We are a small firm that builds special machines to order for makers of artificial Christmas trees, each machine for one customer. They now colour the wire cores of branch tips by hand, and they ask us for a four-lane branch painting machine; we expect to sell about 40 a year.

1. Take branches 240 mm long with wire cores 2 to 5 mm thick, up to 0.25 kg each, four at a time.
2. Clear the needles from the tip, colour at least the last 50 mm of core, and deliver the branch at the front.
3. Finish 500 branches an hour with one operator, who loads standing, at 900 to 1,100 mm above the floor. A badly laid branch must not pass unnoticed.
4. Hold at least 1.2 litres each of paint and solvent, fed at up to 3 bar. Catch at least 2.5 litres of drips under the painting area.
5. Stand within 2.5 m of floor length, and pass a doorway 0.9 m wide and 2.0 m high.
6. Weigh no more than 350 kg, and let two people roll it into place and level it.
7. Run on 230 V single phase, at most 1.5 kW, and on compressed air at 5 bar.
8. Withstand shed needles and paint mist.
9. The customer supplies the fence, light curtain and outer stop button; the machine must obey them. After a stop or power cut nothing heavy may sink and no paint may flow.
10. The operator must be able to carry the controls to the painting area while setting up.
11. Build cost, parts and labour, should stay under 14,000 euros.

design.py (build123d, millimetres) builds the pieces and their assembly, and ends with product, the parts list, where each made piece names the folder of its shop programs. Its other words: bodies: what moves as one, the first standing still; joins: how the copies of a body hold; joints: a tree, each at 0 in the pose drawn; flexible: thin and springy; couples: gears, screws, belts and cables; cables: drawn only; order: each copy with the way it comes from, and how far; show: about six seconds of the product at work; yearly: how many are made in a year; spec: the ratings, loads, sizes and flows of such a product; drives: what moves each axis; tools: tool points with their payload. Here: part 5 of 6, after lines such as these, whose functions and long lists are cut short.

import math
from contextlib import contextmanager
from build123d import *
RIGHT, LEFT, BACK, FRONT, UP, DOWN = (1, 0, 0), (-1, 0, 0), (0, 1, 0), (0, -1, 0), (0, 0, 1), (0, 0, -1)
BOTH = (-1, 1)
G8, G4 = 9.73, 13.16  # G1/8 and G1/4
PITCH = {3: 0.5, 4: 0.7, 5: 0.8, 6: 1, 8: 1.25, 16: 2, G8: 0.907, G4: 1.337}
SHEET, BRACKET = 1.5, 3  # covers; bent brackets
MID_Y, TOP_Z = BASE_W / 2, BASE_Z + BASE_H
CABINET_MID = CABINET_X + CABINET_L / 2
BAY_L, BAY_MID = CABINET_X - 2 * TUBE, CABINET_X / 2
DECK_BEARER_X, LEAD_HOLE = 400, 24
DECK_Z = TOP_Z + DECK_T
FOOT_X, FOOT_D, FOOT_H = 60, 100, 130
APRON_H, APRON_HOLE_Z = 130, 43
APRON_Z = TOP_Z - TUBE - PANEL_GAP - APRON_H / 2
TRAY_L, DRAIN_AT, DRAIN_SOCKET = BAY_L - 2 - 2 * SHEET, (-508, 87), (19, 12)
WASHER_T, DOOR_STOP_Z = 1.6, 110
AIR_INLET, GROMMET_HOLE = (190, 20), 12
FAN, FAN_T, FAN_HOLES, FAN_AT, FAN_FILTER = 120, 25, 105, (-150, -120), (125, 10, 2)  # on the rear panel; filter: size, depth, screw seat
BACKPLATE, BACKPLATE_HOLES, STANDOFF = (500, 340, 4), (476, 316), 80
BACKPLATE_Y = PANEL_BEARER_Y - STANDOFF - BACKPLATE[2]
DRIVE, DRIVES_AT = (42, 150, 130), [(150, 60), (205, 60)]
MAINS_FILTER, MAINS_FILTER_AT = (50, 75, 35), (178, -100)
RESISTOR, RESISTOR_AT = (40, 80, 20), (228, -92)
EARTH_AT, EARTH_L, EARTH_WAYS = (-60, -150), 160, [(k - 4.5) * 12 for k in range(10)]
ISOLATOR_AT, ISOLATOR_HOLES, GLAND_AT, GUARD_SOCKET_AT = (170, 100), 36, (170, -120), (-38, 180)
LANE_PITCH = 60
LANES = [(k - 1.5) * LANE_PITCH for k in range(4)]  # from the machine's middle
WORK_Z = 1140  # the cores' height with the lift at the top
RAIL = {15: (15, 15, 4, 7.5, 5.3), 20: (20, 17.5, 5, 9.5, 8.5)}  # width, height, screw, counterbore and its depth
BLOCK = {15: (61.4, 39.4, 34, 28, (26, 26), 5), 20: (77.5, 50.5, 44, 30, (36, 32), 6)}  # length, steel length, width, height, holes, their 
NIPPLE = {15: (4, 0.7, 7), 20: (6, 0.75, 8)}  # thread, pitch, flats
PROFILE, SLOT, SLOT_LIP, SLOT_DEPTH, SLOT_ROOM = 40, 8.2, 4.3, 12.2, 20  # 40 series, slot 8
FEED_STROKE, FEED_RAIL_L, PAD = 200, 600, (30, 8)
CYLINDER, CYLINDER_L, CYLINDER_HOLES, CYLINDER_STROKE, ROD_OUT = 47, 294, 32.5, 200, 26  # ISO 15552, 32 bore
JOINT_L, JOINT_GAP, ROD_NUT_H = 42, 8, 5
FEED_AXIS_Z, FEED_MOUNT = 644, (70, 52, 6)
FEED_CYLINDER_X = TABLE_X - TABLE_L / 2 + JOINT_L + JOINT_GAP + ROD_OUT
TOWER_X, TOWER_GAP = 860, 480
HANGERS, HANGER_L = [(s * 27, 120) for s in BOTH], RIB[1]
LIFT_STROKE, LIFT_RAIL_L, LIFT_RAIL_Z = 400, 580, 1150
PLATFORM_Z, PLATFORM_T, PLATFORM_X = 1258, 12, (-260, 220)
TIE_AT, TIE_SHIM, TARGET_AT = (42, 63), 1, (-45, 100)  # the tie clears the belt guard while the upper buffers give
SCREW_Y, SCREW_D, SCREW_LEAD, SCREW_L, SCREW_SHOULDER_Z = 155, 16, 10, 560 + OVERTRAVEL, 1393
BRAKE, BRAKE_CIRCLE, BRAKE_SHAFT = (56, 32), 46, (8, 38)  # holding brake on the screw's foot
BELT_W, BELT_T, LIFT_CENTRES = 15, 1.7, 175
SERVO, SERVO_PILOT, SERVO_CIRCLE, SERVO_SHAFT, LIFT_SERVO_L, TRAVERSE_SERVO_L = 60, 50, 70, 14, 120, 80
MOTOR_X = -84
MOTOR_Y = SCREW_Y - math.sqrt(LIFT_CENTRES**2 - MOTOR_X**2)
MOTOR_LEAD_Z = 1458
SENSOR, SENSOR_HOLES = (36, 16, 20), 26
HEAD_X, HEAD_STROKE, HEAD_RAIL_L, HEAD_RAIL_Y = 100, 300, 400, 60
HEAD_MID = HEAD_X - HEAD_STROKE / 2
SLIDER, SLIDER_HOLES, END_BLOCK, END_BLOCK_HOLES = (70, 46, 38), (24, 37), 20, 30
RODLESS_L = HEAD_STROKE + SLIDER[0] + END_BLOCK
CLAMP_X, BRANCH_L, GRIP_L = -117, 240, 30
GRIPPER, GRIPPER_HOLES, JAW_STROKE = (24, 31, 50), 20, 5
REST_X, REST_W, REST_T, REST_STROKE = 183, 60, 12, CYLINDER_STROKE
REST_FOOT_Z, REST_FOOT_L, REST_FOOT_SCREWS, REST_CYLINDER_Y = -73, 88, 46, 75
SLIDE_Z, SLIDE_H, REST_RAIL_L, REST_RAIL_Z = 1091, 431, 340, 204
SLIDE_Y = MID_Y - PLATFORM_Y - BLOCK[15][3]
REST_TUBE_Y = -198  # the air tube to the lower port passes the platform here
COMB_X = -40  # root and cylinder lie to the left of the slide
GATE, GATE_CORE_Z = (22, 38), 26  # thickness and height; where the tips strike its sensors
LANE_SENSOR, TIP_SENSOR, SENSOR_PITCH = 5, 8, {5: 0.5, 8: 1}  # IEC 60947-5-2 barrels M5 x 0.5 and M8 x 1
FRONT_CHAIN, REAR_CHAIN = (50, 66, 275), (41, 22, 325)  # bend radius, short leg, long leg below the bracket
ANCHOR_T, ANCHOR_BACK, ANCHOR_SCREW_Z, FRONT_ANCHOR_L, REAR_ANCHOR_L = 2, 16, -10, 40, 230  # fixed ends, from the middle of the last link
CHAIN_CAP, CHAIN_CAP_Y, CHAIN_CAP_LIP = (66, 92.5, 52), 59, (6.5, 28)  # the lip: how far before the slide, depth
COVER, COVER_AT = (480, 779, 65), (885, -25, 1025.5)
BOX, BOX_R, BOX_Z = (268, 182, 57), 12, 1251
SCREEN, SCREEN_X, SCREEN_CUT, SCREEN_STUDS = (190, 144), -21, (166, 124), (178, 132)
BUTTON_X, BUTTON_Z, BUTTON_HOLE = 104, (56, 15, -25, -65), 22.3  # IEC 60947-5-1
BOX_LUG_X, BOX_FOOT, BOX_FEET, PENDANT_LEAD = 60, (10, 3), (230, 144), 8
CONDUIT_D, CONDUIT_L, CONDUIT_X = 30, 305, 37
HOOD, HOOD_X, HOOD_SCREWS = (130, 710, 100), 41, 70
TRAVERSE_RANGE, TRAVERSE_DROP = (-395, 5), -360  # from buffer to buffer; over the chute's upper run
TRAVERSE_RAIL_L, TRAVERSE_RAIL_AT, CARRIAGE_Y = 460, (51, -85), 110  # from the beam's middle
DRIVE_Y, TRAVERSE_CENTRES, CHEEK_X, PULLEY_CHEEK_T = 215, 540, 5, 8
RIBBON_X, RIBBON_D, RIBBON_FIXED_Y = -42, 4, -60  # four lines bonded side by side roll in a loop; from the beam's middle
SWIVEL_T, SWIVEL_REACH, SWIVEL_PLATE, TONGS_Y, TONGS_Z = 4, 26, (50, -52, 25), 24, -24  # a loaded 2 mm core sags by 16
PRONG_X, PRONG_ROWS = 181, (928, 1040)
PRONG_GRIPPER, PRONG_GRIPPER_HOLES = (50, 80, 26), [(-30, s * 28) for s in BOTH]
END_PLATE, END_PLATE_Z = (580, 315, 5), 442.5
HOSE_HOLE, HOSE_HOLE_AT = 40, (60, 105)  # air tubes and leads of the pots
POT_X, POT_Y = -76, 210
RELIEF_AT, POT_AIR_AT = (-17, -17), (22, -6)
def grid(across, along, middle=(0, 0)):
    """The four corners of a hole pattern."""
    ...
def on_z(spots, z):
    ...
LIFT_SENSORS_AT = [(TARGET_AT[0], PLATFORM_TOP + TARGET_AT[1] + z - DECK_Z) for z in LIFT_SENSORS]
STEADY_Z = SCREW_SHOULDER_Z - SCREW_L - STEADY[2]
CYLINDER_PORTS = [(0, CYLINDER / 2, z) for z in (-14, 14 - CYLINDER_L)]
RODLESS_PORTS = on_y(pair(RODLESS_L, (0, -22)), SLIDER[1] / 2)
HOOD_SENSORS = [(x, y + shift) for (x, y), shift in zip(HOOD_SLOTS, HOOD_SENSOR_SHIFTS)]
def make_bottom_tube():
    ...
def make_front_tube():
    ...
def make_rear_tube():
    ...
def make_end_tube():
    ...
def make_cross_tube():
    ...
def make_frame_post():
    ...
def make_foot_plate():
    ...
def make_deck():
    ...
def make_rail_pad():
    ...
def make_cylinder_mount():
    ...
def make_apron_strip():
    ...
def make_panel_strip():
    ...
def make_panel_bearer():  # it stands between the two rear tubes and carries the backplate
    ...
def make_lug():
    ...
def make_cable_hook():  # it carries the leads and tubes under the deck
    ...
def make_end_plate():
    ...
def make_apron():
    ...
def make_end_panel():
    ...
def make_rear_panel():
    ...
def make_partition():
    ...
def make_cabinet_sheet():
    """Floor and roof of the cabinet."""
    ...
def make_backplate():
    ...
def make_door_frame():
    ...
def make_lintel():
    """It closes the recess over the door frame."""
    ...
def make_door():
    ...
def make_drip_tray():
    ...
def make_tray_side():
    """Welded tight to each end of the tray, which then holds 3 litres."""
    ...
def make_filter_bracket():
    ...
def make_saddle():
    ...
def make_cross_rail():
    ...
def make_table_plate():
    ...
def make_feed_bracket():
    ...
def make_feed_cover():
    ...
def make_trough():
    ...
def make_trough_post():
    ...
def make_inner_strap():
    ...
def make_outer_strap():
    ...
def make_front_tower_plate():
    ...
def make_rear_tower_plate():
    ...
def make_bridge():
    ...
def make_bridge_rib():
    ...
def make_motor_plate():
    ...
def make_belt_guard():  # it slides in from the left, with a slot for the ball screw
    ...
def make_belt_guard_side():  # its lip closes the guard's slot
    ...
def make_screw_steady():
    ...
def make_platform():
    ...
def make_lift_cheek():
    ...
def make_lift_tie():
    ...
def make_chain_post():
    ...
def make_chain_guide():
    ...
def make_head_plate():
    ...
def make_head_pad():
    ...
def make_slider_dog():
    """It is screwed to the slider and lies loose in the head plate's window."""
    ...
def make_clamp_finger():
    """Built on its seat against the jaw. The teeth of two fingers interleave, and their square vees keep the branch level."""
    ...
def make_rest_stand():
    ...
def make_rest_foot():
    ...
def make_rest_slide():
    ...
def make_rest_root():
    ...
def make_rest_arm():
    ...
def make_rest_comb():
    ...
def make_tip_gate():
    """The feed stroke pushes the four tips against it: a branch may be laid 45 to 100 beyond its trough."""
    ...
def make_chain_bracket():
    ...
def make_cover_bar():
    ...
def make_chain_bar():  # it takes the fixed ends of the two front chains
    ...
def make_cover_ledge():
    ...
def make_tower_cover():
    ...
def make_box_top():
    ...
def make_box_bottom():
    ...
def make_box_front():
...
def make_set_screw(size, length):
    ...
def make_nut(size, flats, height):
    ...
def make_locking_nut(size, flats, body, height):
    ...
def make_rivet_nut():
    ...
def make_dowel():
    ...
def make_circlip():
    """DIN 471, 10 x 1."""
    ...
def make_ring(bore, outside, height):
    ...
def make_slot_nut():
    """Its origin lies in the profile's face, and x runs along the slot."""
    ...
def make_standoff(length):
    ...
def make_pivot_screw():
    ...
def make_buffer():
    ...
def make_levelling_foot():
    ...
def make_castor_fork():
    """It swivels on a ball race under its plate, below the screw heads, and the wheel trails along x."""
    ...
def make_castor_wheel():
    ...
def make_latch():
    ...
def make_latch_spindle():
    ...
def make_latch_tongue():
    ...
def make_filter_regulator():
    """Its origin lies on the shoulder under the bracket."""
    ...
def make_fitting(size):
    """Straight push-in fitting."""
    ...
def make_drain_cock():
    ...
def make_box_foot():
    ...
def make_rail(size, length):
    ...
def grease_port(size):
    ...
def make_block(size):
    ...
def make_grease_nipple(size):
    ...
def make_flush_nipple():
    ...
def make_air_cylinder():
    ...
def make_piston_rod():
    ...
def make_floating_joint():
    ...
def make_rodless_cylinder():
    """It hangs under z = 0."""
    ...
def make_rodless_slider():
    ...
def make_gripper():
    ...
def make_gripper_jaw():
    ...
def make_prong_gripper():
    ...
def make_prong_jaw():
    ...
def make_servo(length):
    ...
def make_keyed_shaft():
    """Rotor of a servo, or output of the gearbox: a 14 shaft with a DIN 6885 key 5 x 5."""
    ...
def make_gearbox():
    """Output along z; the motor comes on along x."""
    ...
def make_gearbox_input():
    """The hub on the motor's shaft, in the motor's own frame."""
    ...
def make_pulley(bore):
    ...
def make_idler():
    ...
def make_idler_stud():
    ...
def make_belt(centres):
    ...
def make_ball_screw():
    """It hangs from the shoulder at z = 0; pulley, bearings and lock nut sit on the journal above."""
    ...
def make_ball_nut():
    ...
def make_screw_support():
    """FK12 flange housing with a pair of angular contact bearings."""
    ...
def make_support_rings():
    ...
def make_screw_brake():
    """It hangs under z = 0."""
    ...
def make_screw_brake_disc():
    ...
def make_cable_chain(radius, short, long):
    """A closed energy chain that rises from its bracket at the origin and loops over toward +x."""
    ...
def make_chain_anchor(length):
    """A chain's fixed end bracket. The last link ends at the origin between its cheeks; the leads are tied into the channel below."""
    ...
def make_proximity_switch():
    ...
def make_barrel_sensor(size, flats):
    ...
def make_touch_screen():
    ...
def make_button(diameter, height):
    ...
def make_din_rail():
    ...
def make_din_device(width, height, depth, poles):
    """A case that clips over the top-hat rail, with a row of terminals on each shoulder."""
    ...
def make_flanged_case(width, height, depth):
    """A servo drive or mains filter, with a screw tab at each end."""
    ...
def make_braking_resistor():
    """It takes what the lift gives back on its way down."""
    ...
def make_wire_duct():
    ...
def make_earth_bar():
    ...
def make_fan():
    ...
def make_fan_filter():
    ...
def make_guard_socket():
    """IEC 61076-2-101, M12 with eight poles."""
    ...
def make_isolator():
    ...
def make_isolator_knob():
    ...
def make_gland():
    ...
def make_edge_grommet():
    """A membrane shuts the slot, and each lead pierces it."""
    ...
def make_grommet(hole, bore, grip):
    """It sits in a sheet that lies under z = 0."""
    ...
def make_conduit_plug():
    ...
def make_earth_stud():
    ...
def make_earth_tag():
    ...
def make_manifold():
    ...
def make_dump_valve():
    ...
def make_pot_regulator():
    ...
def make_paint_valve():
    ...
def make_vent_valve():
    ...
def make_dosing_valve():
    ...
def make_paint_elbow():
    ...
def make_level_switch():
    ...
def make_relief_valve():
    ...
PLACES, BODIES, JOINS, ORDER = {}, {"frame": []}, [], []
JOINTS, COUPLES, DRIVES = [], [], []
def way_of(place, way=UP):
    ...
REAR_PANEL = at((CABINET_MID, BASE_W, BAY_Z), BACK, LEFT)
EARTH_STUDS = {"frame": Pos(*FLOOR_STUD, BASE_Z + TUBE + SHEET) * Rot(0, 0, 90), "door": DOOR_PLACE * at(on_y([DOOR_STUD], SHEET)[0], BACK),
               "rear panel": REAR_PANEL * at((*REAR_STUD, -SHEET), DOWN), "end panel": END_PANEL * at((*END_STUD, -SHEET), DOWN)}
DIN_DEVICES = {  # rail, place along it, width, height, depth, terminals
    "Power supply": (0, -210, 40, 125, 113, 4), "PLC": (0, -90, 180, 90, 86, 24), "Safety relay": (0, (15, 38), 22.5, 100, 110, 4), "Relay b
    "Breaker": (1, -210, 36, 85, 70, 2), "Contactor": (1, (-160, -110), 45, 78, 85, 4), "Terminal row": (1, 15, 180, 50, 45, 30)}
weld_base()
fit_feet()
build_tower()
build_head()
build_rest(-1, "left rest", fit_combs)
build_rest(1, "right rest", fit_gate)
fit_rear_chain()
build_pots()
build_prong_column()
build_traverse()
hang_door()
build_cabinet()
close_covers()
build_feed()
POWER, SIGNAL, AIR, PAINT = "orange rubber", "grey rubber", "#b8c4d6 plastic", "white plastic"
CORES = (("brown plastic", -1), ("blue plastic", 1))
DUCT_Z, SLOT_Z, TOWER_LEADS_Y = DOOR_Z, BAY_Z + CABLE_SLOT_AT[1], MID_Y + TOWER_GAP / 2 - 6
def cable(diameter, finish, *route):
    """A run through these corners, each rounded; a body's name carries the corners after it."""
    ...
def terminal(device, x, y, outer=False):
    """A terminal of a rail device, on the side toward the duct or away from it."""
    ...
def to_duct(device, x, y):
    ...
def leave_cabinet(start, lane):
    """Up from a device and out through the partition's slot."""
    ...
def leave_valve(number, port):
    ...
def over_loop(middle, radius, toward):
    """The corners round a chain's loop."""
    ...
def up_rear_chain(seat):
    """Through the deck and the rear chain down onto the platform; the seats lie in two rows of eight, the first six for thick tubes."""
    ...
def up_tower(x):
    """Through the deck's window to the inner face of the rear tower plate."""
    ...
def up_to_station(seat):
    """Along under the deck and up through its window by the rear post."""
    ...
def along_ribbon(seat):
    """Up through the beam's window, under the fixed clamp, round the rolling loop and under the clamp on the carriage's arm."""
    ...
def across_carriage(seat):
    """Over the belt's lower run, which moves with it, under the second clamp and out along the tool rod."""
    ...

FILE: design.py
def wire_cabinet():
    lift, traverse = [CABINET_MID + x for x, _ in DRIVES_AT]
    mains, filter_top, drive_foot = CABINET_MID + MAINS_FILTER_AT[0], DUCT_Z + MAINS_FILTER_AT[1] + MAINS_FILTER[1] / 2, DUCT_Z + DRIVES_AT[0][1] - DRIVE[1] / 2
    cable(9, "black rubber", (1255, 650, 250), (1255, 555, 250), (1255, 555, 440))
    ways, bar = [CABINET_MID + EARTH_AT[0] + x for x in EARTH_WAYS], BACKPLATE_Y - 7  # one earth lead to a way
    cable(3, "green plastic", (ways[0], bar, 217), (ways[0], bar, 236), (1182, bar, 236), (1182, 478, DUCT_Z), *to_duct("Power supply", 1215, 478)[::-1])
    cable(3, "green plastic", (1262, 555, 440), (1262, 555, 175), (1275, 475, 175), (ways[1], 475, 240), (ways[1], bar, 240), (ways[1], bar, 217))
    cable(3, "green plastic", (ways[8], bar, 205), (ways[8], bar, 186), (mains + 15, bar, 186), (mains + 15, bar, filter_top - MAINS_FILTER[1]))
    runs = {"frame": [], "door": [(1672, 60, 200), (1600, 110, 172), (1660, 170, 172)], "rear panel": [(1400, 560, 180)], "end panel": [(1700, 455, 180)]}
    for k, (stud, run) in enumerate(runs.items(), 2):  # earth leads; the door's lies in a loop
        tag = [tuple((EARTH_STUDS[stud] * Pos(x, 0, 3.5)).position) for x in (17, 32)]
        cable(3, "green plastic", "door" if stud == "door" else "frame", *tag, "frame", *run, (ways[k], bar, 178), (ways[k], bar, 205))
    for x, way in ((lift, ways[7]), (traverse, ways[6])):
        cable(3, "green plastic", (way, bar, 217), (way, bar, 236), (1560, bar, 236), (1560, BACKPLATE_Y - 12, 328),
              (x + 10, BACKPLATE_Y - 12, 328), (x + 10, BACKPLATE_Y - 12, drive_foot))
    for core, shift in CORES:  # live and neutral side by side, 1.5 mm2 each
        apart = 1.5 * shift
        corners = [Vector(corner) + (apart, apart, apart) for corner in ((1160, 570, 470), (1160, 570, 215), (1160, 465, 215), (1215, 465, 215))]
        cable(3, core, (1230, 570 + apart, 470 + apart), *corners, terminal("Breaker", 1215 + apart, 465 + apart, True))
        for device, x, lane, end in (("Breaker", 1215, 479, (mains - 15, filter_top)), ("Contactor", 1265, 467, (mains, filter_top)), ("Power supply", 1215, 473, (mains + 15, filter_top)),
                                     ("Contactor", 1315, 444, (lift, drive_foot)), ("Contactor", 1315, 438, (traverse, drive_foot))):
            y = lane + apart
            cable(3, core, *to_duct(device, x, y), (1546, y, DUCT_Z), (1546, y, 322), (end[0], y, 322), (end[0], y, end[1]))
        cable(3, core, *to_duct("Contactor", 1265, 450 + apart), *to_duct("Contactor", 1315, 450 + apart)[::-1])
        x, y, z = (PLACES["Braking resistor"][0] * Pos(0, 4 + shift - RESISTOR[2], RESISTOR[1] / 2)).position
        cable(2, "white rubber", (x, y, z), (x, y, 333), (lift - 10, y, 333), (lift - 10, y, drive_foot))  # braking resistor
    for source, a, load, b, y in (("Power supply", 1215, "PLC", 1265, 440), ("Power supply", 1215, "Terminal row", 1365, 463), ("PLC", 1365, "Terminal row", 1390, 460),
                                  ("PLC", 1415, "Relay block", 1490, 452), ("Terminal row", 1465, "Safety relay", 1440, 461), ("Terminal row", 1490, "Relay block", 1515, 461),
                                  ("Safety relay", 1463, "Safety relay", 1445, 445), ("Terminal row", 1480, "Safety relay", 1468, 466),
                                  ("Safety relay", 1440, "Contactor", 1265, 457), ("Safety relay", 1440, "Contactor", 1315, 455)):
        cable(2, "blue plastic", *to_duct(source, a, y), *to_duct(load, b, y)[::-1])
    for x, y in ((lift, 470), (traverse, 478)):  # pulse and direction
        cable(4, SIGNAL, terminal("PLC", 1415, y, True), (1415, y, 520), (x, y, 520), (x, y, drive_foot + DRIVE[1]))
    for core, shift in CORES:  # fan
        cable(1.6, core, terminal("Power supply", 1215 + 5 * shift, 420, True), (1215 + 5 * shift, 420, 538), (1215 + 5 * shift, 520 + shift, 538), (1500, 520 + shift, 500),
              (1500 + shift, 586, 400), (1500 + shift, 586, 280 + shift), (CABINET_MID - FAN_AT[0] - FAN / 2, 586, 280 + shift))
    socket = tuple((REAR_PANEL * Pos(*GUARD_SOCKET_AT, -10)).position)
    cable(5, SIGNAL, socket, (socket[0], 460, socket[2]), terminal("Safety relay", socket[0], 460, True))
    return [(x, 430, drive_foot + DRIVE[1]) for x in (lift, traverse)]

def wire_machine(drives):
    def plc(number, lane):
        return leave_cabinet(terminal("PLC", 1255 + 8 * number, 440, True), lane)

    for diameter, finish, shift in ((7, POWER, -5), (5, SIGNAL, 5)):  # power with brake, and encoder
        x = TOWER_X + MOTOR_X + shift
        cable(diameter, finish, *leave_cabinet(tuple(Vector(drives[0]) + (0, 2 * shift, 0)), 462 + shift), (1100, 462 + shift, SLOT_Z), *up_tower(x - 24),
              (x - 24, TOWER_LEADS_Y, MOTOR_LEAD_Z), (x, MID_Y + MOTOR_Y + 2 * SERVO, MOTOR_LEAD_Z), (x, MID_Y + MOTOR_Y + SERVO / 2 + 10, MOTOR_LEAD_Z))
        cable(diameter, finish, *leave_cabinet(tuple(Vector(drives[1]) + (0, 2 * shift, 0)), 440 + shift), (1080, 440 + shift, SLOT_Z), *up_to_station(20 + (shift > 0)),
              (10 + shift, 458, 800), (10 + shift, 458, 1173), (10 + shift, 603 - 2 * shift, 1173), (90, 603 - 2 * shift, 1173), (90, 603 - 2 * shift, 1131), (52, 603 - 2 * shift, 1131))
    cable(3, SIGNAL, terminal("Relay block", 1515, 455, True), (1515, 455, 512), (drives[0][0], 455, 512), (drives[0][0], 455, drives[0][2]))  # brake
    cable(3, SIGNAL, *leave_cabinet(terminal("Relay block", 1522, 465, True), 474), (1000, 474, SLOT_Z), (930, MID_Y + SCREW_Y, SLOT_Z), (930, MID_Y + SCREW_Y, STEADY_Z - 22),
          (TOWER_X + BRAKE[0] / 2, MID_Y + SCREW_Y, STEADY_Z - 22))  # screw brake
    for k, (x, z) in enumerate(LIFT_SENSORS_AT):
        cable(3, SIGNAL, *plc(k, 418 + 4 * k), (1100, 418 + 4 * k, SLOT_Z), *up_tower(772 + 4 * k), (772 + 4 * k, TOWER_LEADS_Y, DECK_Z + z),
              (TOWER_X + x - SENSOR[0] / 2, TOWER_LEADS_Y, DECK_Z + z))
    for k, (x, y) in enumerate(HOOD_SENSORS):
        cable(3, SIGNAL, *plc(3 + k, 405 + 4 * k), (1080, 405 + 4 * k, SLOT_Z), *up_to_station(15 + k), (6 + 5 * k, 450, 800), (6 + 5 * k, 450, 1168), (6 + 5 * k, MID_Y + y, 1168),
              (HOOD_X + x - SENSOR[0] / 2, MID_Y + y, 1168))
    for k, (side, rest, sensors) in enumerate(zip(BOTH, ("left rest", "right rest"), (PLACES["Lane sensor"][:4], PLACES["Tip sensor"]))):
        x, y, (radius, short, _) = TOWER_X + side * REST_X, SLIDE_Y - REST_T + CHAIN_CAP_Y, FRONT_CHAIN
        tails = [(sensor * Pos(0, 0, -8)).position for sensor in sensors]
        behind = Vector(way_of(sensors[0], DOWN)) * 22
        fork = ((tails[0] + behind).X, 190, 1072)
        cable(4, SIGNAL, *plc(5 + k, 296 - 6 * k), (1090, 296 - 6 * k, SLOT_Z), (x, 110, SLOT_Z), (x, 110, 642), (x, y - 2 * radius, 642), rest,
              *over_loop((x, y - radius, SLIDE_Z + SLIDE_H + BRACKET + short), radius, BACK), (x, y, 1500), (x + 23, 72, 1460), (x + 23, 72, 1072), (fork[0], 106, 1080), fork)
        for tail in tails:
            cable(2, SIGNAL, rest, fork, tail + behind, tail)
    x, y, z = COVER_AT[0] + CONDUIT_X, COVER_AT[1] - BOX_FOOT[1] - SHEET - BOX[2] / 2, APRON_Z + APRON_HOLE_Z
    cable(PENDANT_LEAD, SIGNAL, *plc(7, 278), (1090, 278, SLOT_Z), (995, 105, z), (BAY_MID, 105, z), (BAY_MID, y, z), (BAY_MID + 60, y, 470), (x, y, 470),
          (x, y, BOX_Z - SCREEN_CUT[1] / 2))  # the pendant's lead
    cable(4, SIGNAL, terminal("Safety relay", 1445, 440, True), (1445, 440, 525), (1311, 440, 525), plc(7, 278)[0])  # its cores for the buttons, at each end
    cable(4, SIGNAL, (x + 6, y, BOX_Z - SCREEN_CUT[1] / 2), (x + 6, y, BOX_Z - 80), (x + 26, -42, BOX_Z - 80), (COVER_AT[0] + BUTTON_X, -42, BOX_Z - 80), (COVER_AT[0] + BUTTON_X, -44, BOX_Z + BUTTON_Z[0]))
    cable(6, SIGNAL, *plc(8, 350), (1105, 350, SLOT_Z), (1105, 350, 508))  # manifold
    cable(4, SIGNAL, *leave_cabinet(terminal("Safety relay", 1450, 450, True), 304), (1030, 304, SLOT_Z), (1030, 287, 402), (1070, 287, 402))  # dump valve
    for k, lane in enumerate((398, 338)):  # paint coil and solvent coil
        rise = up_to_station(5 * k)[:2]
        cable(3, SIGNAL, *leave_cabinet(terminal("Relay block", 1484 + 8 * k, 450, True), lane), (1080, lane, SLOT_Z), *rise, (*rise[1][:2], 680), (110 + 20 * k, 260, 680), (110 + 20 * k, 170, 680))
    cable(RIBBON_D, SIGNAL, *leave_cabinet(terminal("Relay block", 1500, 450, True), 343), (1080, 343, SLOT_Z), *up_to_station(12), *along_ribbon(0),
          (10, 424, 1146), (32, 424, 1146), (32, 439, 1146))  # dosing valve
    x, y, z = (PLACES["Lane sensor"][-1] * Pos(0, 0, -8)).position
    cable(2, SIGNAL, "traverse", (21, 424, 1146), (70, 410, 1135), (125, 410, 1135), (190, 424, 1135), (215, 424, z + 8), (x, y, z + 14), (x, y, z))  # the tongs' light sensor
    cable(2, SIGNAL, terminal("Relay block", 1500, 450, True), (1500, 433, 530), (1375, 433, 530), plc(15, 343)[0])  # its cores, at the cable's other end
    for k, s in enumerate(BOTH):  # level switches
        for core, shift in CORES:
            x, y = POT_X - END_PLATE[2] + shift, 364 + 5 * k + shift
            cable(1.6, core, *plc(9 + k + shift / 4, y), (x, y, SLOT_Z), (x, MID_Y + s * (POT_Y - 60), 512), (x, MID_Y + s * (POT_Y - 10), 512))
    cable(3, SIGNAL, *plc(11, 380), (1070, 380, SLOT_Z), (1070, 380, 644), (1492, 380, 644), (1492, 323.5, 644))  # reed switches: feed
    cable(4, SIGNAL, *plc(12, 388), (1075, 388, SLOT_Z), *up_rear_chain(14), (1030, 440, 1289), (1030, 440, 1236), (1040, 310, 1236), (1015, 310, 1236))  # head
    cable(4, SIGNAL, *plc(13, 393), (1080, 393, SLOT_Z), *up_rear_chain(15), (970, 260, 1300), (970, 122, 1445), (1003, 122, 1445), (1003, 141.5, 1445))  # rests
    cable(3, SIGNAL, *plc(14, 413), (1080, 413, SLOT_Z), *up_to_station(24), (100, 440, 800), (100, 374, 1040), (131, 374, 1040))  # prongs


def lay_tubes():
    cable(8, AIR, (1792, 434, 390), (1792, 490, 390), (1700, 490, 390), (1700, 325, 390), (1700, 325, SLOT_Z), (1010, 325, SLOT_Z), (1010, 225, 402), (1120, 225, 402), (1120, 275, 402))
    cable(8, AIR, (1129, 310, 422), (1129, 310, 440))
    cable(6, AIR, (1120, 325, 402), (1120, 390, 402))
    for k, s in enumerate(BOTH):
        x, y = POT_X - END_PLATE[2], MID_Y + s * POT_Y
        air = (x + POT_AIR_AT[0], y + POT_AIR_AT[1])
        vent_x, vent_y, vent_z = (PLACES["Vent valve"][k] * Pos(0, 0, 24)).position
        cable(6, AIR, (1120, 405 + 8 * k, 382), (1120, 405 + 8 * k, 350), (1000, 405 + 8 * k, 350), (980, 352 + 7 * k, 541), (vent_x + 7 * s, 352 + 7 * k, 541),
              (vent_x + 7 * s, MID_Y, 525), (vent_x + 7 * s, MID_Y, vent_z), (vent_x + 7 * s, vent_y - 22 * s, vent_z))
        cable(6, AIR, (vent_x, vent_y + 22 * s, vent_z), (vent_x, vent_y + 70 * s, vent_z), (air[0], vent_y + 80 * s, 541), (*air, 541), (*air, 514))
        cable(6, PAINT, (x, y, 149), (x, y, 120), (-25, y - s * 70, 120), (-25, y - s * 70, 230), (22, y - s * 110, 230), (22, y - s * 110, 500), (66 + 8 * k, 448, 510),
              (66 + 8 * k, 448, 662), (112 + 8 * k, 260, 645), (112 + 8 * k, 170, 645))
    for k, port in enumerate(BOTH):
        x = FEED_CYLINDER_X + (14, CYLINDER_L - 14)[k]
        cable(6, AIR, *leave_valve(0, port), (1055 + 6 * port, 355 + 8 * k, 560), (1055 + 6 * port, 355 + 8 * k, FEED_AXIS_Z), (x, 355 + 8 * k, FEED_AXIS_Z), (x, MID_Y + CYLINDER / 2 + 11, FEED_AXIS_Z))
        x, window = TOWER_X + HEAD_MID + port * RODLESS_L / 2, (700, 1005)[k]
        cable(6, AIR, *leave_valve(1, port), *up_rear_chain(k), (1025, 420, 1284), (window, 425, 1284), (window, 425, 1236), *[(x, 425, 1236)] * (x != window), (x, MID_Y + SLIDER[1] / 2 + 11, 1236))
        for n, side in enumerate(BOTH):
            x, z = TOWER_X + side * REST_X + COMB_X, PLATFORM_Z + REST_FOOT_Z + REST_T + (14, CYLINDER_L - 14)[k]
            beside, y = x + 34 + 7 * k, MID_Y + REST_TUBE_Y
            cable(6, AIR, *leave_valve(2 + n, port), *up_rear_chain(2 + 2 * n + k), (1020 + 14 * n + 7 * k, 290 - 7 * k, 1285), (beside, 240 - 7 * k, 1285),
                  (beside, y, 1294 + 8 * k), (x, y, 1294 + 8 * k), (x, y, z), (x, 130.5, z))
        for n, lane in enumerate(LANES):
            x, window, z = 798 + 5 * n, 710 + 5 * n, 1197 - 16 * k  # a loop hangs from the middle of the head's stroke
            cable(4, AIR, *leave_valve(4 + n, port), *up_rear_chain(6 + 2 * n + k), (990, 478 + 5 * k, 1276 + 4.5 * n), (window, 478 + 5 * k, 1276 + 4.5 * n),
                  (window, 440 + 5 * k, 1276 + 4.5 * n), (window, 440 + 5 * k, z - 120), "transfer", (x, 425, z - 120), (x, 425, z),
                  (x, MID_Y + lane, z), (TOWER_X + HEAD_X + CLAMP_X - GRIPPER[0] / 2, MID_Y + lane, z))
        for n, gripper in enumerate(PLACES["Prong gripper"]):
            x, y, z = (gripper * Pos((-38, -14)[k], -PRONG_GRIPPER[1] / 2 - 8, -16)).position
            cable(4, AIR, *leave_valve(8, port), *up_to_station((3, 8, 13, 18)[n] + k), (90 + 5 * k, y + 5 * (n % 2), 790), (90 + 5 * k, y, z - 22 - 6 * k), (x, y, z - 22 - 6 * k), (x, y, z))
        x, y, z = (PLACES["Gripper"][-1] * Pos(GRIPPER[0] / 2, 0, (28, 12)[k])).position
        cable(RIBBON_D, AIR, *leave_valve(9, port), *up_to_station(10 + k), *along_ribbon(2 + k), *across_carriage(2 + k), (x, 422 - 4 * k, z - 20), (x, y, z - 20), (x, y, z))
        x, y, z = (PLACES["Paint elbow"][k] * Pos(4, 0, 5)).position
        round_plate = ([(216, 430, z)], [(210, 426, z - 16), (210, y - 5, z - 16)])[k]
        cable(3, PAINT, "traverse", (42, 433 + 4 * k, 1131), *across_carriage(k), *round_plate, (222, y - 5 * port, z), (253, y - 5 * port, z),
              ("tongs", "tongs mate")[k], (259, y, z), (x, y, z))
    cable(RIBBON_D, PAINT, (130, 170, 642), (130, 300, 642), (80, 410, 720), *along_ribbon(1), (27, 416, 1131), (27, 429, 1131))


wire_machine(wire_cabinet())
lay_tubes()


def copies(name, piece):
    return [place * piece for place in PLACES[name]]


if __name__ == "__main__":
    assembly = Compound(children=[
        *copies("Bottom tube", make_bottom_tube()),  # Bottom tube
        *copies("End tube", make_end_tube()),  # End tube
        *copies("Cross tube", make_cross_tube()),  # Cross tube
        *copies("Foot plate", make_foot_plate()),  # Foot plate
        *copies("Frame post", make_frame_post()),  # Frame post
        *copies("Cabinet sheet", make_cabinet_sheet()),  # Cabinet sheet
        *copies("Earth stud", make_earth_stud()),  # Earth stud
        PLACES["Partition"][0] * make_partition(),  # Partition-1
        PLACES["Front tube"][0] * make_front_tube(),  # Front tube-1
        PLACES["Rear tube"][0] * make_rear_tube(),  # Rear tube-1
        *copies("Panel bearer", make_panel_bearer()),  # Panel bearer
        *copies("Cable hook", make_cable_hook()),  # Cable hook
        PLACES["Deck"][0] * make_deck(),  # Deck-1
        PLACES["Chain guide"][0] * make_chain_guide(),  # Chain guide-1
        *copies("Rail pad", make_rail_pad()),  # Rail pad
        PLACES["Cylinder mount"][0] * make_cylinder_mount(),  # Cylinder mount-1
        PLACES["End plate"][0] * make_end_plate(),  # End plate-1
        *copies("Apron strip", make_apron_strip()),  # Apron strip
        *copies("Panel strip", make_panel_strip()),  # Panel strip
        *copies("Lug", make_lug()),  # Lug
        PLACES["Door frame"][0] * make_door_frame(),  # Door frame-1
        PLACES["Lintel"][0] * make_lintel(),  # Lintel-1
        *copies("Castor fork", make_castor_fork()),  # Castor fork
        *copies("Castor wheel", make_castor_wheel()),  # Castor wheel
        *copies("Nut M16", make_nut(16, 24, 14.8)),  # Nut M16
        *copies("Levelling foot", make_levelling_foot()),  # Levelling foot
        PLACES["Rear chain anchor"][0] * make_chain_anchor(REAR_ANCHOR_L),  # Rear chain anchor-1
        *copies("Dowel", make_dowel()),  # Dowel
        PLACES["Front tower plate"][0] * make_front_tower_plate(),  # Front tower plate-1
        *copies("Lift rail", make_rail(20, LIFT_RAIL_L)),  # Lift rail
        PLACES["Rear tower plate"][0] * make_rear_tower_plate(),  # Rear tower plate-1
        *copies("Proximity switch", make_proximity_switch()),  # Proximity switch
        PLACES["Platform"][0] * make_platform(),  # Platform-1
        *copies("Lift cheek", make_lift_cheek()),  # Lift cheek
        PLACES["Lift tie"][0] * make_lift_tie(),  # Lift tie-1
        *copies("Tie shim", make_ring(8.4, 14, TIE_SHIM)),  # Tie shim
        *copies("Guide block 20", make_block(20)),  # Guide block 20
        *copies("Buffer", make_buffer()),  # Buffer
        PLACES["Ball nut"][0] * make_ball_nut(),  # Ball nut-1
        PLACES["Ball screw"][0] * make_ball_screw(),  # Ball screw-1
        PLACES["Pulley 12"][0] * make_pulley(12),  # Pulley 12-1
        PLACES["Screw steady"][0] * make_screw_steady(),  # Screw steady-1
        PLACES["Bearing outer ring"][0] * make_ring(15.2, 26, 8),  # Bearing outer ring-1
        PLACES["Bearing inner ring"][0] * make_ring(10, 15.1, 8),  # Bearing inner ring-1
        PLACES["Circlip"][0] * make_circlip(),  # Circlip-1
        PLACES["Screw brake"][0] * make_screw_brake(),  # Screw brake-1
        PLACES["Screw brake disc"][0] * make_screw_brake_disc(),  # Screw brake disc-1
        PLACES["Motor plate"][0] * make_motor_plate(),  # Motor plate-1
        *copies("Bridge rib", make_bridge_rib()),  # Bridge rib
        *copies("Hanger", make_standoff(HANGER_L)),  # Hanger
        PLACES["Lift servo"][0] * make_servo(LIFT_SERVO_L),  # Lift servo-1
        PLACES["Lift servo rotor"][0] * make_keyed_shaft(),  # Lift servo rotor-1
        *copies("Washer M4", make_ring(4.3, 9, 0.8)),  # Washer M4
        *copies("Locking nut M4", make_locking_nut(4, 7, 3.2, 5)),  # Locking nut M4
        *copies("Pulley 14", make_pulley(SERVO_SHAFT)),  # Pulley 14
        PLACES["Lift belt"][0] * make_belt(LIFT_CENTRES),  # Lift belt-1
        PLACES["Screw support"][0] * make_screw_support(),  # Screw support-1
        PLACES["Support inner rings"][0] * make_support_rings(),  # Support inner rings-1
        PLACES["Lock nut"][0] * make_nut(12, 19, 12),  # Lock nut-1
        PLACES["Belt guard"][0] * make_belt_guard(),  # Belt guard-1
        PLACES["Belt guard side"][0] * make_belt_guard_side(),  # Belt guard side-1
        PLACES["Bridge"][0] * make_bridge(),  # Bridge-1
        *copies("Transfer rail", make_rail(15, HEAD_RAIL_L)),  # Transfer rail
        PLACES["Rodless cylinder"][0] * make_rodless_cylinder(),  # Rodless cylinder-1
        PLACES["Rodless slider"][0] * make_rodless_slider(),  # Rodless slider-1
        *copies("Push-in fitting G8", make_fitting(G8)),  # Push-in fitting G8
        *copies("Guide block 15", make_block(15)),  # Guide block 15
        *copies("Head pad", make_head_pad()),  # Head pad
        PLACES["Slider dog"][0] * make_slider_dog(),  # Slider dog-1
        PLACES["Head plate"][0] * make_head_plate(),  # Head plate-1
        *copies("Gripper", make_gripper()),  # Gripper
        *copies("Gripper jaw A", make_gripper_jaw()),  # Gripper jaw A
        *copies("Gripper jaw B", make_gripper_jaw()),  # Gripper jaw B
        *copies("Clamp finger", make_clamp_finger()),  # Clamp finger
        *copies("Rest stand", make_rest_stand()),  # Rest stand
        *copies("Rest foot", make_rest_foot()),  # Rest foot
        *copies("Air cylinder", make_air_cylinder()),  # Air cylinder
        *copies("Piston rod", make_piston_rod()),  # Piston rod
        *copies("Rod nut", make_nut(10, 16, ROD_NUT_H)),  # Rod nut
        *copies("Floating joint", make_floating_joint()),  # Floating joint
        *copies("Rest slide", make_rest_slide()),  # Rest slide
        *copies("Rest rail", make_rail(15, REST_RAIL_L)),  # Rest rail
        *copies("Rest root", make_rest_root()),  # Rest root
        *copies("Rest comb", make_rest_comb()),  # Rest comb
        *copies("Locking nut M5", make_locking_nut(5, 8, 4.7, 6.2)),  # Locking nut M5
        *copies("Lane sensor", make_barrel_sensor(LANE_SENSOR, 8)),  # Lane sensor
        *copies("Tip sensor", make_barrel_sensor(TIP_SENSOR, 13)),  # Tip sensor
        *copies("Chain bracket", make_chain_bracket()),  # Chain bracket
        *copies("Front cable chain", make_cable_chain(*FRONT_CHAIN)),  # Front cable chain
        *copies("Rest arm", make_rest_arm()),  # Rest arm
        PLACES["Tip gate"][0] * make_tip_gate(),  # Tip gate-1
        PLACES["Chain post"][0] * make_chain_post(),  # Chain post-1
        PLACES["Rear cable chain"][0] * make_cable_chain(*REAR_CHAIN),  # Rear cable chain-1
        PLACES["Hose grommet"][0] * make_grommet(HOSE_HOLE, 32, END_PLATE[2]),  # Hose grommet-1
        PLACES["Pot shelf"][0] * make_pot_shelf(),  # Pot shelf-1
        *copies("Pot tube", make_pot_tube()),  # Pot tube
        *copies("Pot bottom", make_pot_bottom()),  # Pot bottom
        *copies("Pot flange", make_pot_flange()),  # Pot flange
        *copies("Pot gasket", make_pot_gasket()),  # Pot gasket
        *copies("Pot lid", make_pot_lid()),  # Pot lid
        PLACES["Pot pan"][0] * make_pot_pan(),  # Pot pan-1
        *copies("Pan end", make_pan_end()),  # Pan end
        *copies("Relief valve", make_relief_valve()),  # Relief valve
        *copies("Level switch", make_level_switch()),  # Level switch
        *copies("Vent valve", make_vent_valve()),  # Vent valve
        PLACES["Paint valve"][0] * make_paint_valve(),  # Paint valve-1
        PLACES["Station bar"][0] * make_station_bar(),  # Station bar-1
        *copies("Station side", make_station_side()),  # Station side
        PLACES["Column base"][0] * make_column_base(),  # Column base-1
        *copies("Upright", make_upright()),  # Upright
        *copies("Shelf pillar", make_shelf_pillar()),  # Shelf pillar
        *copies("Prong shelf", make_prong_shelf()),  # Prong shelf
        *copies("Prong gripper", make_prong_gripper()),  # Prong gripper
        *copies("Prong gripper jaw A", make_prong_jaw()),  # Prong gripper jaw A
        *copies("Prong gripper jaw B", make_prong_jaw()),  # Prong gripper jaw B
        *copies("Prong holder", make_prong_holder()),  # Prong holder
        *copies("Prong", make_prong()),  # Prong
        PLACES["Sole plate"][0] * make_sole_plate(),  # Sole plate-1
        PLACES["Sill"][0] * make_sill(),  # Sill-1
        *copies("Slot nut", make_slot_nut()),  # Slot nut
        *copies("Station post", make_station_post()),  # Station post
        PLACES["Side panel"][0] * make_side_panel(),  # Side panel-1
        PLACES["Traverse beam"][0] * make_traverse_beam(),  # Traverse beam-1
        PLACES["Gearbox cheek"][0] * make_gearbox_cheek(),  # Gearbox cheek-1
        PLACES["Idler cheek"][0] * make_idler_cheek(),  # Idler cheek-1
        PLACES["Traverse rail"][0] * make_rail(15, TRAVERSE_RAIL_L),  # Traverse rail-1
        PLACES["Gearbox"][0] * make_gearbox(),  # Gearbox-1
        PLACES["Gearbox input"][0] * make_gearbox_input(),  # Gearbox input-1
        PLACES["Gearbox output"][0] * make_keyed_shaft(),  # Gearbox output-1
        PLACES["Traverse servo"][0] * make_servo(TRAVERSE_SERVO_L),  # Traverse servo-1
        PLACES["Traverse servo rotor"][0] * make_keyed_shaft(),  # Traverse servo rotor-1
        PLACES["Idler stud"][0] * make_idler_stud(),  # Idler stud-1
        PLACES["Idler"][0] * make_idler(),  # Idler-1
        PLACES["Nut M8"][0] * make_nut(8, 13, 6.8),  # Nut M8-1
        *copies("Nip guard", make_nip_guard()),  # Nip guard
        PLACES["Traverse belt"][0] * make_belt(TRAVERSE_CENTRES),  # Traverse belt-1
        PLACES["Carriage"][0] * make_carriage(),  # Carriage-1
        PLACES["Belt clamp"][0] * make_belt_clamp(),  # Belt clamp-1
        PLACES["Hose guide"][0] * make_hose_guide(),  # Hose guide-1
        *copies("Hose clamp", make_hose_clamp()),  # Hose clamp
        PLACES["Dosing valve"][0] * make_dosing_valve(),  # Dosing valve-1
        PLACES["Rod holder"][0] * make_rod_holder(),  # Rod holder-1
        PLACES["Tool rod"][0] * make_tool_rod(),  # Tool rod-1
        *copies("Tong finger", make_tong_finger()),  # Tong finger
        *copies("Paint pad", make_paint_pad()),  # Paint pad
        *copies("Paint elbow", make_paint_elbow()),  # Paint elbow
        PLACES["Splash guard"][0] * make_splash_guard(),  # Splash guard-1
        PLACES["Tool swivel"][0] * make_tool_swivel(),  # Tool swivel-1
        PLACES["Sensor arm"][0] * make_sensor_arm(),  # Sensor arm-1
        PLACES["Swivel washer"][0] * make_ring(6.4, 26, 3),  # Swivel washer-1
        PLACES["Hood"][0] * make_hood(),  # Hood-1
        PLACES["Pivot washer"][0] * make_ring(6.4, 12, WASHER_T),  # Pivot washer-1
        PLACES["Door"][0] * make_door(),  # Door-1
        *copies("Earth tag", make_earth_tag()),  # Earth tag
        PLACES["Latch"][0] * make_latch(),  # Latch-1
        PLACES["Latch spindle"][0] * make_latch_spindle(),  # Latch spindle-1
        *copies("Gland nut", make_nut(16, 20, 4)),  # Gland nut
        *copies("Pivot screw", make_pivot_screw()),  # Pivot screw
        PLACES["Latch tongue"][0] * make_latch_tongue(),  # Latch tongue-1
        PLACES["Edge grommet"][0] * make_edge_grommet(),  # Edge grommet-1
        PLACES["Fan"][0] * make_fan(),  # Fan-1
        PLACES["Fan filter"][0] * make_fan_filter(),  # Fan filter-1
        PLACES["Valve manifold"][0] * make_manifold(),  # Valve manifold-1
        PLACES["Dump valve"][0] * make_dump_valve(),  # Dump valve-1
        PLACES["Pot regulator"][0] * make_pot_regulator(),  # Pot regulator-1
        PLACES["Backplate"][0] * make_backplate(),  # Backplate-1
        *copies("DIN rail", make_din_rail()),  # DIN rail
        PLACES["Wire duct"][0] * make_wire_duct(),  # Wire duct-1
        PLACES["Lift servo drive"][0] * make_flanged_case(*DRIVE),  # Lift servo drive-1
        PLACES["Traverse servo drive"][0] * make_flanged_case(*DRIVE),  # Traverse servo drive-1
        PLACES["Mains filter"][0] * make_flanged_case(*MAINS_FILTER),  # Mains filter-1
        PLACES["Braking resistor"][0] * make_braking_resistor(),  # Braking resistor-1
        PLACES["Earth bar"][0] * make_earth_bar(),  # Earth bar-1
        PLACES["Power supply"][0] * make_din_device(*DIN_DEVICES["Power supply"][2:]),  # Power supply-1
        PLACES["PLC"][0] * make_din_device(*DIN_DEVICES["PLC"][2:]),  # PLC-1
        *copies("Safety relay", make_din_device(*DIN_DEVICES["Safety relay"][2:])),  # Safety relay
        PLACES["Relay block"][0] * make_din_device(*DIN_DEVICES["Relay block"][2:]),  # Relay block-1
        PLACES["Breaker"][0] * make_din_device(*DIN_DEVICES["Breaker"][2:]),  # Breaker-1
        *copies("Contactor", make_din_device(*DIN_DEVICES["Contactor"][2:])),  # Contactor
        PLACES["Terminal row"][0] * make_din_device(*DIN_DEVICES["Terminal row"][2:]),  # Terminal row-1
        *copies("Standoff", make_standoff(STANDOFF)),  # Standoff
        PLACES["Rear panel"][0] * make_rear_panel(),  # Rear panel-1
        PLACES["Isolator"][0] * make_isolator(),  # Isolator-1
        PLACES["Isolator knob"][0] * make_isolator_knob(),  # Isolator knob-1
        PLACES["Cable gland"][0] * make_gland(),  # Cable gland-1
        PLACES["Guard socket"][0] * make_guard_socket(),  # Guard socket-1
        PLACES["End panel"][0] * make_end_panel(),  # End panel-1
        *copies("Tube grommet", make_grommet(GROMMET_HOLE, 8.2, SHEET)),  # Tube grommet
        PLACES["Filter bracket"][0] * make_filter_bracket(),  # Filter bracket-1
        *copies("Nut M4", make_nut(4, 7, 3.2)),  # Nut M4
        PLACES["Filter regulator"][0] * make_filter_regulator(),  # Filter regulator-1
        PLACES["Regulator nut"][0] * make_ring(36, 45, 7),  # Regulator nut-1
        PLACES["Push-in fitting G4"][0] * make_fitting(G4),  # Push-in fitting G4-1
        PLACES["Drip tray"][0] * make_drip_tray(),  # Drip tray-1
        *copies("Tray side", make_tray_side()),  # Tray side
        PLACES["Drain socket"][0] * make_ring(G4, *DRAIN_SOCKET),  # Drain socket-1
        PLACES["Drain cock"][0] * make_drain_cock(),  # Drain cock-1
        *copies("Apron", make_apron()),  # Apron
        PLACES["Chute"][0] * make_chute(),  # Chute-1
        PLACES["Chute foot"][0] * make_chute_foot(),  # Chute foot-1
        *copies("Cover bar", make_cover_bar()),  # Cover bar
        PLACES["Cover ledge"][0] * make_cover_ledge(),  # Cover ledge-1
        PLACES["Tower cover"][0] * make_tower_cover(),  # Tower cover-1
        PLACES["Chain bar"][0] * make_chain_bar(),  # Chain bar-1
        *copies("Front chain anchor", make_chain_anchor(FRONT_ANCHOR_L)),  # Front chain anchor
        PLACES["Hook"][0] * make_hook(),  # Hook-1
        PLACES["Box bottom"][0] * make_box_bottom(),  # Box bottom-1
        PLACES["Box top"][0] * make_box_top(),  # Box top-1
        PLACES["Box front"][0] * make_box_front(),  # Box front-1
        PLACES["Conduit"][0] * make_conduit(),  # Conduit-1
        PLACES["Conduit plug"][0] * make_conduit_plug(),  # Conduit plug-1
        PLACES["Handle"][0] * make_handle(),  # Handle-1
        PLACES["Touch screen"][0] * make_touch_screen(),  # Touch screen-1
        PLACES["Emergency stop"][0] * make_button(40, 28),  # Emergency stop-1
        PLACES["Reset button"][0] * make_button(32, 18),  # Reset button-1
        PLACES["Start button"][0] * make_button(32, 18),  # Start button-1
        PLACES["Stop button"][0] * make_button(32, 18),  # Stop button-1
        *copies("Button nut", make_ring(22, 29, 8)),  # Button nut
        PLACES["Box back"][0] * make_box_back(),  # Box back-1
        *copies("Box foot", make_box_foot()),  # Box foot
        PLACES["Lead grommet"][0] * make_grommet(LEAD_HOLE, PENDANT_LEAD, SHEET),  # Lead grommet-1
        *copies("Feed rail", make_rail(15, FEED_RAIL_L)),  # Feed rail
        *copies("Saddle", make_saddle()),  # Saddle
        *copies("Grease nipple", make_grease_nipple(15)),  # Grease nipple
        *copies("Grease nipple M6", make_grease_nipple(20)),  # Grease nipple M6
        PLACES["Flush nipple"][0] * make_flush_nipple(),  # Flush nipple-1
        *copies("Cross rail", make_cross_rail()),  # Cross rail
        PLACES["Table plate"][0] * make_table_plate(),  # Table plate-1
        PLACES["Feed bracket"][0] * make_feed_bracket(),  # Feed bracket-1
        *copies("Trough", make_trough()),  # Trough
        *copies("Outer strap", make_outer_strap()),  # Outer strap
        *copies("Inner strap", make_inner_strap()),  # Inner strap
        *copies("Trough post", make_trough_post()),  # Trough post
        *copies("Washer M6", make_ring(6.4, 12, WASHER_T)),  # Washer M6
        *copies("Locking nut M6", make_locking_nut(6, 10, 5.2, 7)),  # Locking nut M6
        *copies("Rivet nut", make_rivet_nut()),  # Rivet nut
        *copies("Feed cover", make_feed_cover()),  # Feed cover
        *copies("Button screw M4x6", make_button_screw(4, 6)),  # Button screw M4x6
        *copies("Button screw M4x8", make_button_screw(4, 8)),  # Button screw M4x8
        *copies("Button screw M4x10", make_button_screw(4, 10)),  # Button screw M4x10
        *copies("Button screw M4x12", make_button_screw(4, 12)),  # Button screw M4x12
        *copies("Button screw M4x35", make_button_screw(4, 35)),  # Button screw M4x35
        *copies("Button screw M5x8", make_button_screw(5, 8)),  # Button screw M5x8
        *copies("Button screw M5x12", make_button_screw(5, 12)),  # Button screw M5x12
        *copies("Button screw M5x20", make_button_screw(5, 20)),  # Button screw M5x20
        *copies("Button screw M6x12", make_button_screw(6, 12)),  # Button screw M6x12
        *copies("Button screw M6x16", make_button_screw(6, 16)),  # Button screw M6x16
        *copies("Cap screw M3x8", make_cap_screw(3, 8)),  # Cap screw M3x8
        *copies("Cap screw M3x12", make_cap_screw(3, 12)),  # Cap screw M3x12
        *copies("Cap screw M3x16", make_cap_screw(3, 16)),  # Cap screw M3x16
        *copies("Cap screw M3x20", make_cap_screw(3, 20)),  # Cap screw M3x20
        *copies("Cap screw M4x10", make_cap_screw(4, 10)),  # Cap screw M4x10
        *copies("Cap screw M4x12", make_cap_screw(4, 12)),  # Cap screw M4x12
        *copies("Cap screw M4x16", make_cap_screw(4, 16)),  # Cap screw M4x16
        *copies("Cap screw M4x20", make_cap_screw(4, 20)),  # Cap screw M4x20
        *copies("Cap screw M4x25", make_cap_screw(4, 25)),  # Cap screw M4x25
        *copies("Cap screw M4x30", make_cap_screw(4, 30)),  # Cap screw M4x30
        *copies("Cap screw M4x40", make_cap_screw(4, 40)),  # Cap screw M4x40
        *copies("Cap screw M5x20", make_cap_screw(5, 20)),  # Cap screw M5x20
        *copies("Cap screw M5x30", make_cap_screw(5, 30)),  # Cap screw M5x30
        *copies("Cap screw M5x40", make_cap_screw(5, 40)),  # Cap screw M5x40

        *copies("Cap screw M5x45", make_cap_screw(5, 45)),  # Cap screw M5x45
        *copies("Cap screw M6x16", make_cap_screw(6, 16)),  # Cap screw M6x16
        *copies("Cap screw M6x20", make_cap_screw(6, 20)),  # Cap screw M6x20
        *copies("Cap screw M6x25", make_cap_screw(6, 25)),  # Cap screw M6x25
        *copies("Cap screw M6x30", make_cap_screw(6, 30)),  # Cap screw M6x30
        PLACES["Cap screw M8x12"][0] * make_cap_screw(8, 12),  # Cap screw M8x12-1
        *copies("Cap screw M8x20", make_cap_screw(8, 20)),  # Cap screw M8x20
        *copies("Cap screw M8x25", make_cap_screw(8, 25)),  # Cap screw M8x25
        *copies("Cap screw M8x30", make_cap_screw(8, 30)),  # Cap screw M8x30
        *copies("Cap screw M8x40", make_cap_screw(8, 40)),  # Cap screw M8x40
        *copies("Set screw M4x5", make_set_screw(4, 5)),  # Set screw M4x5
        PLACES["Set screw M6x8"][0] * make_set_screw(6, 8),  # Set screw M6x8-1
        *copies("Set screw M8x25", make_set_screw(8, 25)),  # Set screw M8x25
    ])


# ================================================================ Product

S235, DC01, AL, PROFILE_AL, STAINLESS = "mild steel S235", "steel DC01", "aluminium 6061-T6", "aluminium 6063-T6", "stainless steel 304"
WHITE, GREY, DARK, BOX_GREY, CREAM = "#e0e4f5 paint", "#8c908f paint", "#5d6065 paint", "#aaaaa6 paint", "#d9d6c6 paint"
ANODISED, BLACK = "anodised aluminium", "#302e2a paint"


def made(material, finish, *names):
    return {name: {"folder": name.lower().replace(" ", "_"), "material": material, "finish": finish} for name in names}


def bought(title, material, finish, grams, threads=()):
    return {"bought": title, "material": material, "finish": finish, "grams": grams, **({"threads": threads} if threads else {})}


def tapped(size, depth, spots, out=UP, pitch=None, male=False):
    """Threads of a bought piece that run in from its face, against out."""
    return [{"male": male, "d": size, "pitch": pitch or PITCH[size], "from": spot, "to": tuple(Vector(spot) - Vector(out) * depth)} for spot in spots]


def studs(size, length, spots=((0, 0, 0),), out=UP, pitch=None):
    return tapped(size, length, spots, out, pitch, male=True)


def guide(size, length=None):
    grams = round({15: 1.45, 20: 2.21}[size] * length) if length else {15: 180, 20: 300}[size]
    port = tapped(NIPPLE[size][0], 5, [grease_port(size)], RIGHT, NIPPLE[size][1])
    holes = () if length else tapped(RAIL[size][2], BLOCK[size][5], on_z(grid(*BLOCK[size][4]), BLOCK[size][3])) + port
    return bought(f"linear guide rail HGR{size}, {length} long" if length else f"sealed linear guide block HGH{size}CA", "bearing steel", "ground steel", grams, holes)


def button(title, colour):
    return bought(title, "PA6", colour + " plastic", 45, studs(22, 14, pitch=1))


STANDARDS = {"Cap": "ISO4762", "Button": "ISO7380", "Set": "ISO4026"}
AIR_CYLINDER = "air cylinder ISO 15552, 32 bore, 200 stroke, cushioned, with two reed switches"
RODLESS = "magnetically coupled rodless air cylinder, 25 bore, 300 stroke, with two reed switches"
AIR_GRIPPER = "parallel air gripper, rack and pinion, 16 bore cylinder, 10 stroke"
FLAT_GRIPPER = "flat parallel air gripper, rack and pinion, 16 bore cylinder, 10 stroke, with throttles"
LIFT_SERVO = "AC servo motor 230 V 400 W, 1.27 N m, 3000 rpm, 17-bit encoder, 24 V brake"
TRAVERSE_SERVO = "AC servo motor 230 V 200 W, 0.64 N m, 3000 rpm, 17-bit encoder"
GEARBOX = "single-stage spiral bevel gearbox, 60 cube with motor adapter, 3:1"
BALL_SCREW = f"ball screw SFU1610, {SCREW_L} long, ends machined to order"
SUPPORT = "support unit FK12, paired angular contact bearings"
SCREW_BRAKE = "spring-applied holding brake 24 V 6 W, 1 N m, keyed 8 bore"
IDLER = "toothed idler HTD 5M, 20 teeth, on two sealed bearings and an M8 stud"
CASTOR = "swivel castor 70 x 32, 100 high, 150 kg"
LATCH_UNIT = "lockable quarter-turn cabinet latch with friction brake"
ISOLATOR = "lockable two-pole isolator switch 230 V 20 A"


def all_of(word, stroke):
    return {drive["joint"]: stroke for drive in DRIVES if word in drive["joint"]}


COMBS_UP, COMBS_DOWN, GATE_DOWN = {"left rest": 0}, {"left rest": -REST_STROKE}, {"right rest": -REST_STROKE}
HEAD_IN, HEAD_OUT, ON_CORE, FED_Z = {"transfer": -HEAD_STROKE}, {"transfer": 0}, 4, 998  # a 3 mm core stops the clamps; its height in the trough
CYCLE = [
    (0.35, {**COMBS_DOWN, "lift": FED_Z - SLIDE_Z - GATE_CORE_Z, "tongs": -JAW_STROKE, "traverse": -3 * LANE_PITCH}),
    (0.35, {"feed": -FEED_STROKE}), (0.35, {**GATE_DOWN, "lift": FED_Z - WORK_Z}),  # the tips are squared against the gate
    (0.1, all_of("clamp", ON_CORE)), (0.5, HEAD_IN),  # drawn from the troughs by the tips
    (0.35, {**COMBS_UP, "feed": 0}), (0.1, all_of("clamp", 0)), (0.35, COMBS_DOWN), (0.5, HEAD_OUT),  # the combs hold them while the head goes back
    (0.35, COMBS_UP), (0.1, all_of("clamp", ON_CORE)),  # taken by the tails
    (0.35, {**COMBS_DOWN, "lift": PRONG_ROWS[0] - WORK_Z, **all_of("prongs", JAW_STROKE)}), (0.5, HEAD_IN), (0.1, all_of("prongs", 0)), (0.5, HEAD_OUT),  # needles swept back
    (0.3, {"lift": TONGS_Z}), (0.5, HEAD_IN), (0.2, {"tongs": 0}), (0.1, {"clamp 1": 0}), (0.5, HEAD_OUT),  # painted; the lift has 24 in hand for a core that sags
    (0.25, {"traverse": TRAVERSE_DROP}), (0.1, {"tongs": -JAW_STROKE}),  # dropped between the chute's sides
]

product = {
    "name": "Four-lane Christmas tree branch painting machine",
    "yearly": 40,
    "pieces": {
        **made(S235, WHITE, "Bottom tube", "Front tube", "Rear tube", "End tube", "Cross tube", "Frame post", "Foot plate", "Deck", "Rail pad", "Cylinder mount",
               "Apron strip", "Panel strip", "Lug", "End plate", "Chain post", "Chain guide", "Chain bracket", "Chute foot", "Trough post", "Inner strap", "Outer strap", "Cable hook",
               "Panel bearer"),
        **made(S235, "blackened steel", "Slider dog"),
        **made(DC01, WHITE, "Apron", "End panel", "Rear panel", "Partition", "Cabinet sheet", "Door frame", "Lintel", "Door", "Feed cover", "Table plate", "Tower cover",
               "Hook", "Hood", "Chute", "Filter bracket", "Trough"),
        **made(DC01, BOX_GREY, "Box top", "Box bottom", "Box front", "Box back"),
        **made(S235, BOX_GREY, "Conduit"),
        **made("galvanised steel DX51D", "zinc steel", "Backplate"),
        **made(STAINLESS, "stainless steel", "Drip tray", "Side panel", "Handle", "Tool rod",
               "Pot tube", "Pot bottom", "Pot flange", "Tray side", "Hose guide", "Prong", "Pot pan", "Pan end"),
        **made(DC01, DARK, "Belt guard", "Belt guard side"),
        **made(PROFILE_AL, ANODISED, "Cross rail", "Lift tie", "Station post", "Sill"),
        **made(AL, ANODISED, "Saddle", "Feed bracket", "Bridge rib", "Motor plate", "Screw steady", "Platform", "Lift cheek", "Head plate", "Head pad", "Clamp finger",
               "Rest stand", "Rest foot", "Rest slide", "Rest comb", "Cover bar", "Cover ledge", "Gearbox cheek", "Idler cheek", "Carriage", "Belt clamp", "Rod holder",
               "Station side", "Prong holder", "Pot lid", "Rest root", "Rest arm", "Chain bar", "Nip guard", "Tip gate", "Hose clamp"),
        **made(AL, GREY, "Bridge", "Rear tower plate"),
        **made(AL, DARK, "Front tower plate", "Sole plate", "Traverse beam", "Column base", "Upright", "Prong shelf"),
        **made(AL, CREAM, "Shelf pillar"),
        **made(AL, WHITE, "Pot shelf"),
        **made(AL, BLACK, "Station bar", "Splash guard", "Tong finger"),
        **made("aluminium 5052-H32", ANODISED, "Tool swivel", "Sensor arm"),
        **made("rubber FKM", "black rubber", "Pot gasket"),
        **made("foam", "black foam", "Paint pad"),
        **{name: {"bought": f"{STANDARDS[name.split()[0]]} {name.split()[-1]}"} for name in PLACES if " screw M" in name},
        **{f"Nut M{size}": {"bought": f"ISO4032 M{size}"} for size in (4, 8, 16)},
        **{f"Locking nut M{size}": {"bought": f"ISO10511 M{size}"} for size in (4, 5, 6)},
        **{f"Washer M{size}": {"bought": f"ISO7089 M{size}"} for size in (4, 6)},
        "Rod nut": {"bought": "ISO4035 M10x1.25"},
        "Dowel": {"bought": "ISO2338 6x20"},
        "Box foot": {"bought": "FOOT 10x3"},
        "Tie shim": bought("pack of shims 8.4 x 14, about 1 thick", "steel", "bright steel", 1),
        "Circlip": {**bought("shaft circlip DIN 471, 10", "spring steel", "blackened steel", 0.4), "flexible": True},
        "Rivet nut": bought("flat-head M4 rivet nut for walls to 3", "steel", "zinc steel", 1.2, tapped(4, 4.5, [(0, 0, -3.5)])),
        "Earth stud": bought("weld stud ISO 13918 PT M5 x 10", "mild steel", "copper", 2, studs(5, 10, [(0, 0, 11)])),
        "Earth tag": bought("crimped M5 ring tag for 2.5 mm2", "copper", "tin", 1.2),
        "Conduit plug": bought("ribbed cord grip bush for an 8 mm lead in a 30 x 1.5 tube", "LDPE", "#aaaaa6 plastic", 3),
        "Pivot washer": {"bought": "NYLON M6"},
        "Bearing outer ring": {"bought": "BEARING 6000"},
        "Bearing inner ring": {"bought": "BEARING 6000"},
        "Cable gland": bought("nylon gland M16 x 1.5 for a 10 mm cord", "PA6", "black plastic", 8, studs(16, 8, pitch=1.5)),
        "Gland nut": bought("thin panel nut M16 x 1.5", "brass", "nickel", 5, tapped(16, 4, [(0, 0, 4)], pitch=1.5)),
        "Lock nut": bought("self-locking bearing nut M12 x 1", "steel", "blackened steel", 18, tapped(12, 12, [(0, 0, 12)], pitch=1)),
        "Regulator nut": bought("regulator panel ring M36 x 1.5", "acetal", "white plastic", 6, tapped(36, 7, [(0, 0, 7)], pitch=1.5)),
        "Button nut": bought("push button ring M22 x 1", "PA6", "black plastic", 3, tapped(22, 8, [(0, 0, 8)], pitch=1)),
        "Swivel washer": bought("thick washer 6.4 x 26 x 3", "stainless steel", "stainless steel", 12),
        "Slot nut": bought("sliding T-nut, slot 8, M6", "steel", "zinc steel", 12, tapped(6, 7.6, [(0, 0, 1.2 - SLOT_LIP)])),
        "Pivot screw": bought("stepped hinge screw 6 x 4, M5", "stainless steel", "stainless steel", 5, studs(5, 6)),
        **{name: bought(f"hexagon spacer post M6, {length} long, tapped both ends", "steel", "zinc steel", round(0.6 * length),
                        tapped(6, 14, [(0, 0, length)]) + tapped(6, 14, [(0, 0, 0)], DOWN)) for name, length in (("Hanger", HANGER_L), ("Standoff", STANDOFF))},
        "Buffer": bought("urethane end stop 20 x 25 with M6 stud", "rubber", "black rubber", 14, studs(6, 10)),
        "Levelling foot": bought("steel machine foot M16, base 100, 1000 kg", "steel", "zinc steel", 900, studs(16, FOOT_H - 42, [(0, 0, FOOT_H)])),
        "Castor fork": bought(CASTOR, "steel", "zinc steel", 570),
        "Castor wheel": bought(CASTOR, "PA6", "#b9b7ae plastic", 130),
        "Latch": bought(LATCH_UNIT, "zinc", "black paint", 55, studs(16, 18, out=FRONT, pitch=1.5)),
        "Latch spindle": bought(LATCH_UNIT, "zinc", "black paint", 20, tapped(4, 10, [(0, 22.1, 0)], BACK)),
        "Latch tongue": bought(LATCH_UNIT, "steel", "zinc steel", 26),
        "Lift rail": guide(20, LIFT_RAIL_L), "Transfer rail": guide(15, HEAD_RAIL_L), "Rest rail": guide(15, REST_RAIL_L),
        "Traverse rail": guide(15, TRAVERSE_RAIL_L), "Feed rail": guide(15, FEED_RAIL_L), "Guide block 20": guide(20), "Guide block 15": guide(15),
        "Air cylinder": bought(AIR_CYLINDER, "aluminium", ANODISED, 750, tapped(6, 16, on_z(grid(CYLINDER_HOLES, CYLINDER_HOLES), 0)) + tapped(G8, 8, CYLINDER_PORTS, BACK)),
        "Piston rod": bought(AIR_CYLINDER, "steel C45", "chrome", 290, studs(10, 22, [(0, 0, ROD_OUT + 22)], pitch=1.25)),
        "Floating joint": bought("floating rod joint M10 x 1.25 to M8", "steel", "blackened steel", 110,
                                 tapped(10, 20, [(0, 0, 0)], DOWN, 1.25) + tapped(8, 14, [(0, 0, JOINT_L)])),
        "Rodless cylinder": bought(RODLESS, "stainless steel", "stainless steel", 620, tapped(5, 10, on_z(grid(RODLESS_L, END_BLOCK_HOLES), 0)) + tapped(G8, 8, RODLESS_PORTS, BACK)),
        "Rodless slider": bought(RODLESS, "aluminium", ANODISED, 330, tapped(4, 8, on_z(grid(*SLIDER_HOLES), -SLIDER[2]), DOWN)),
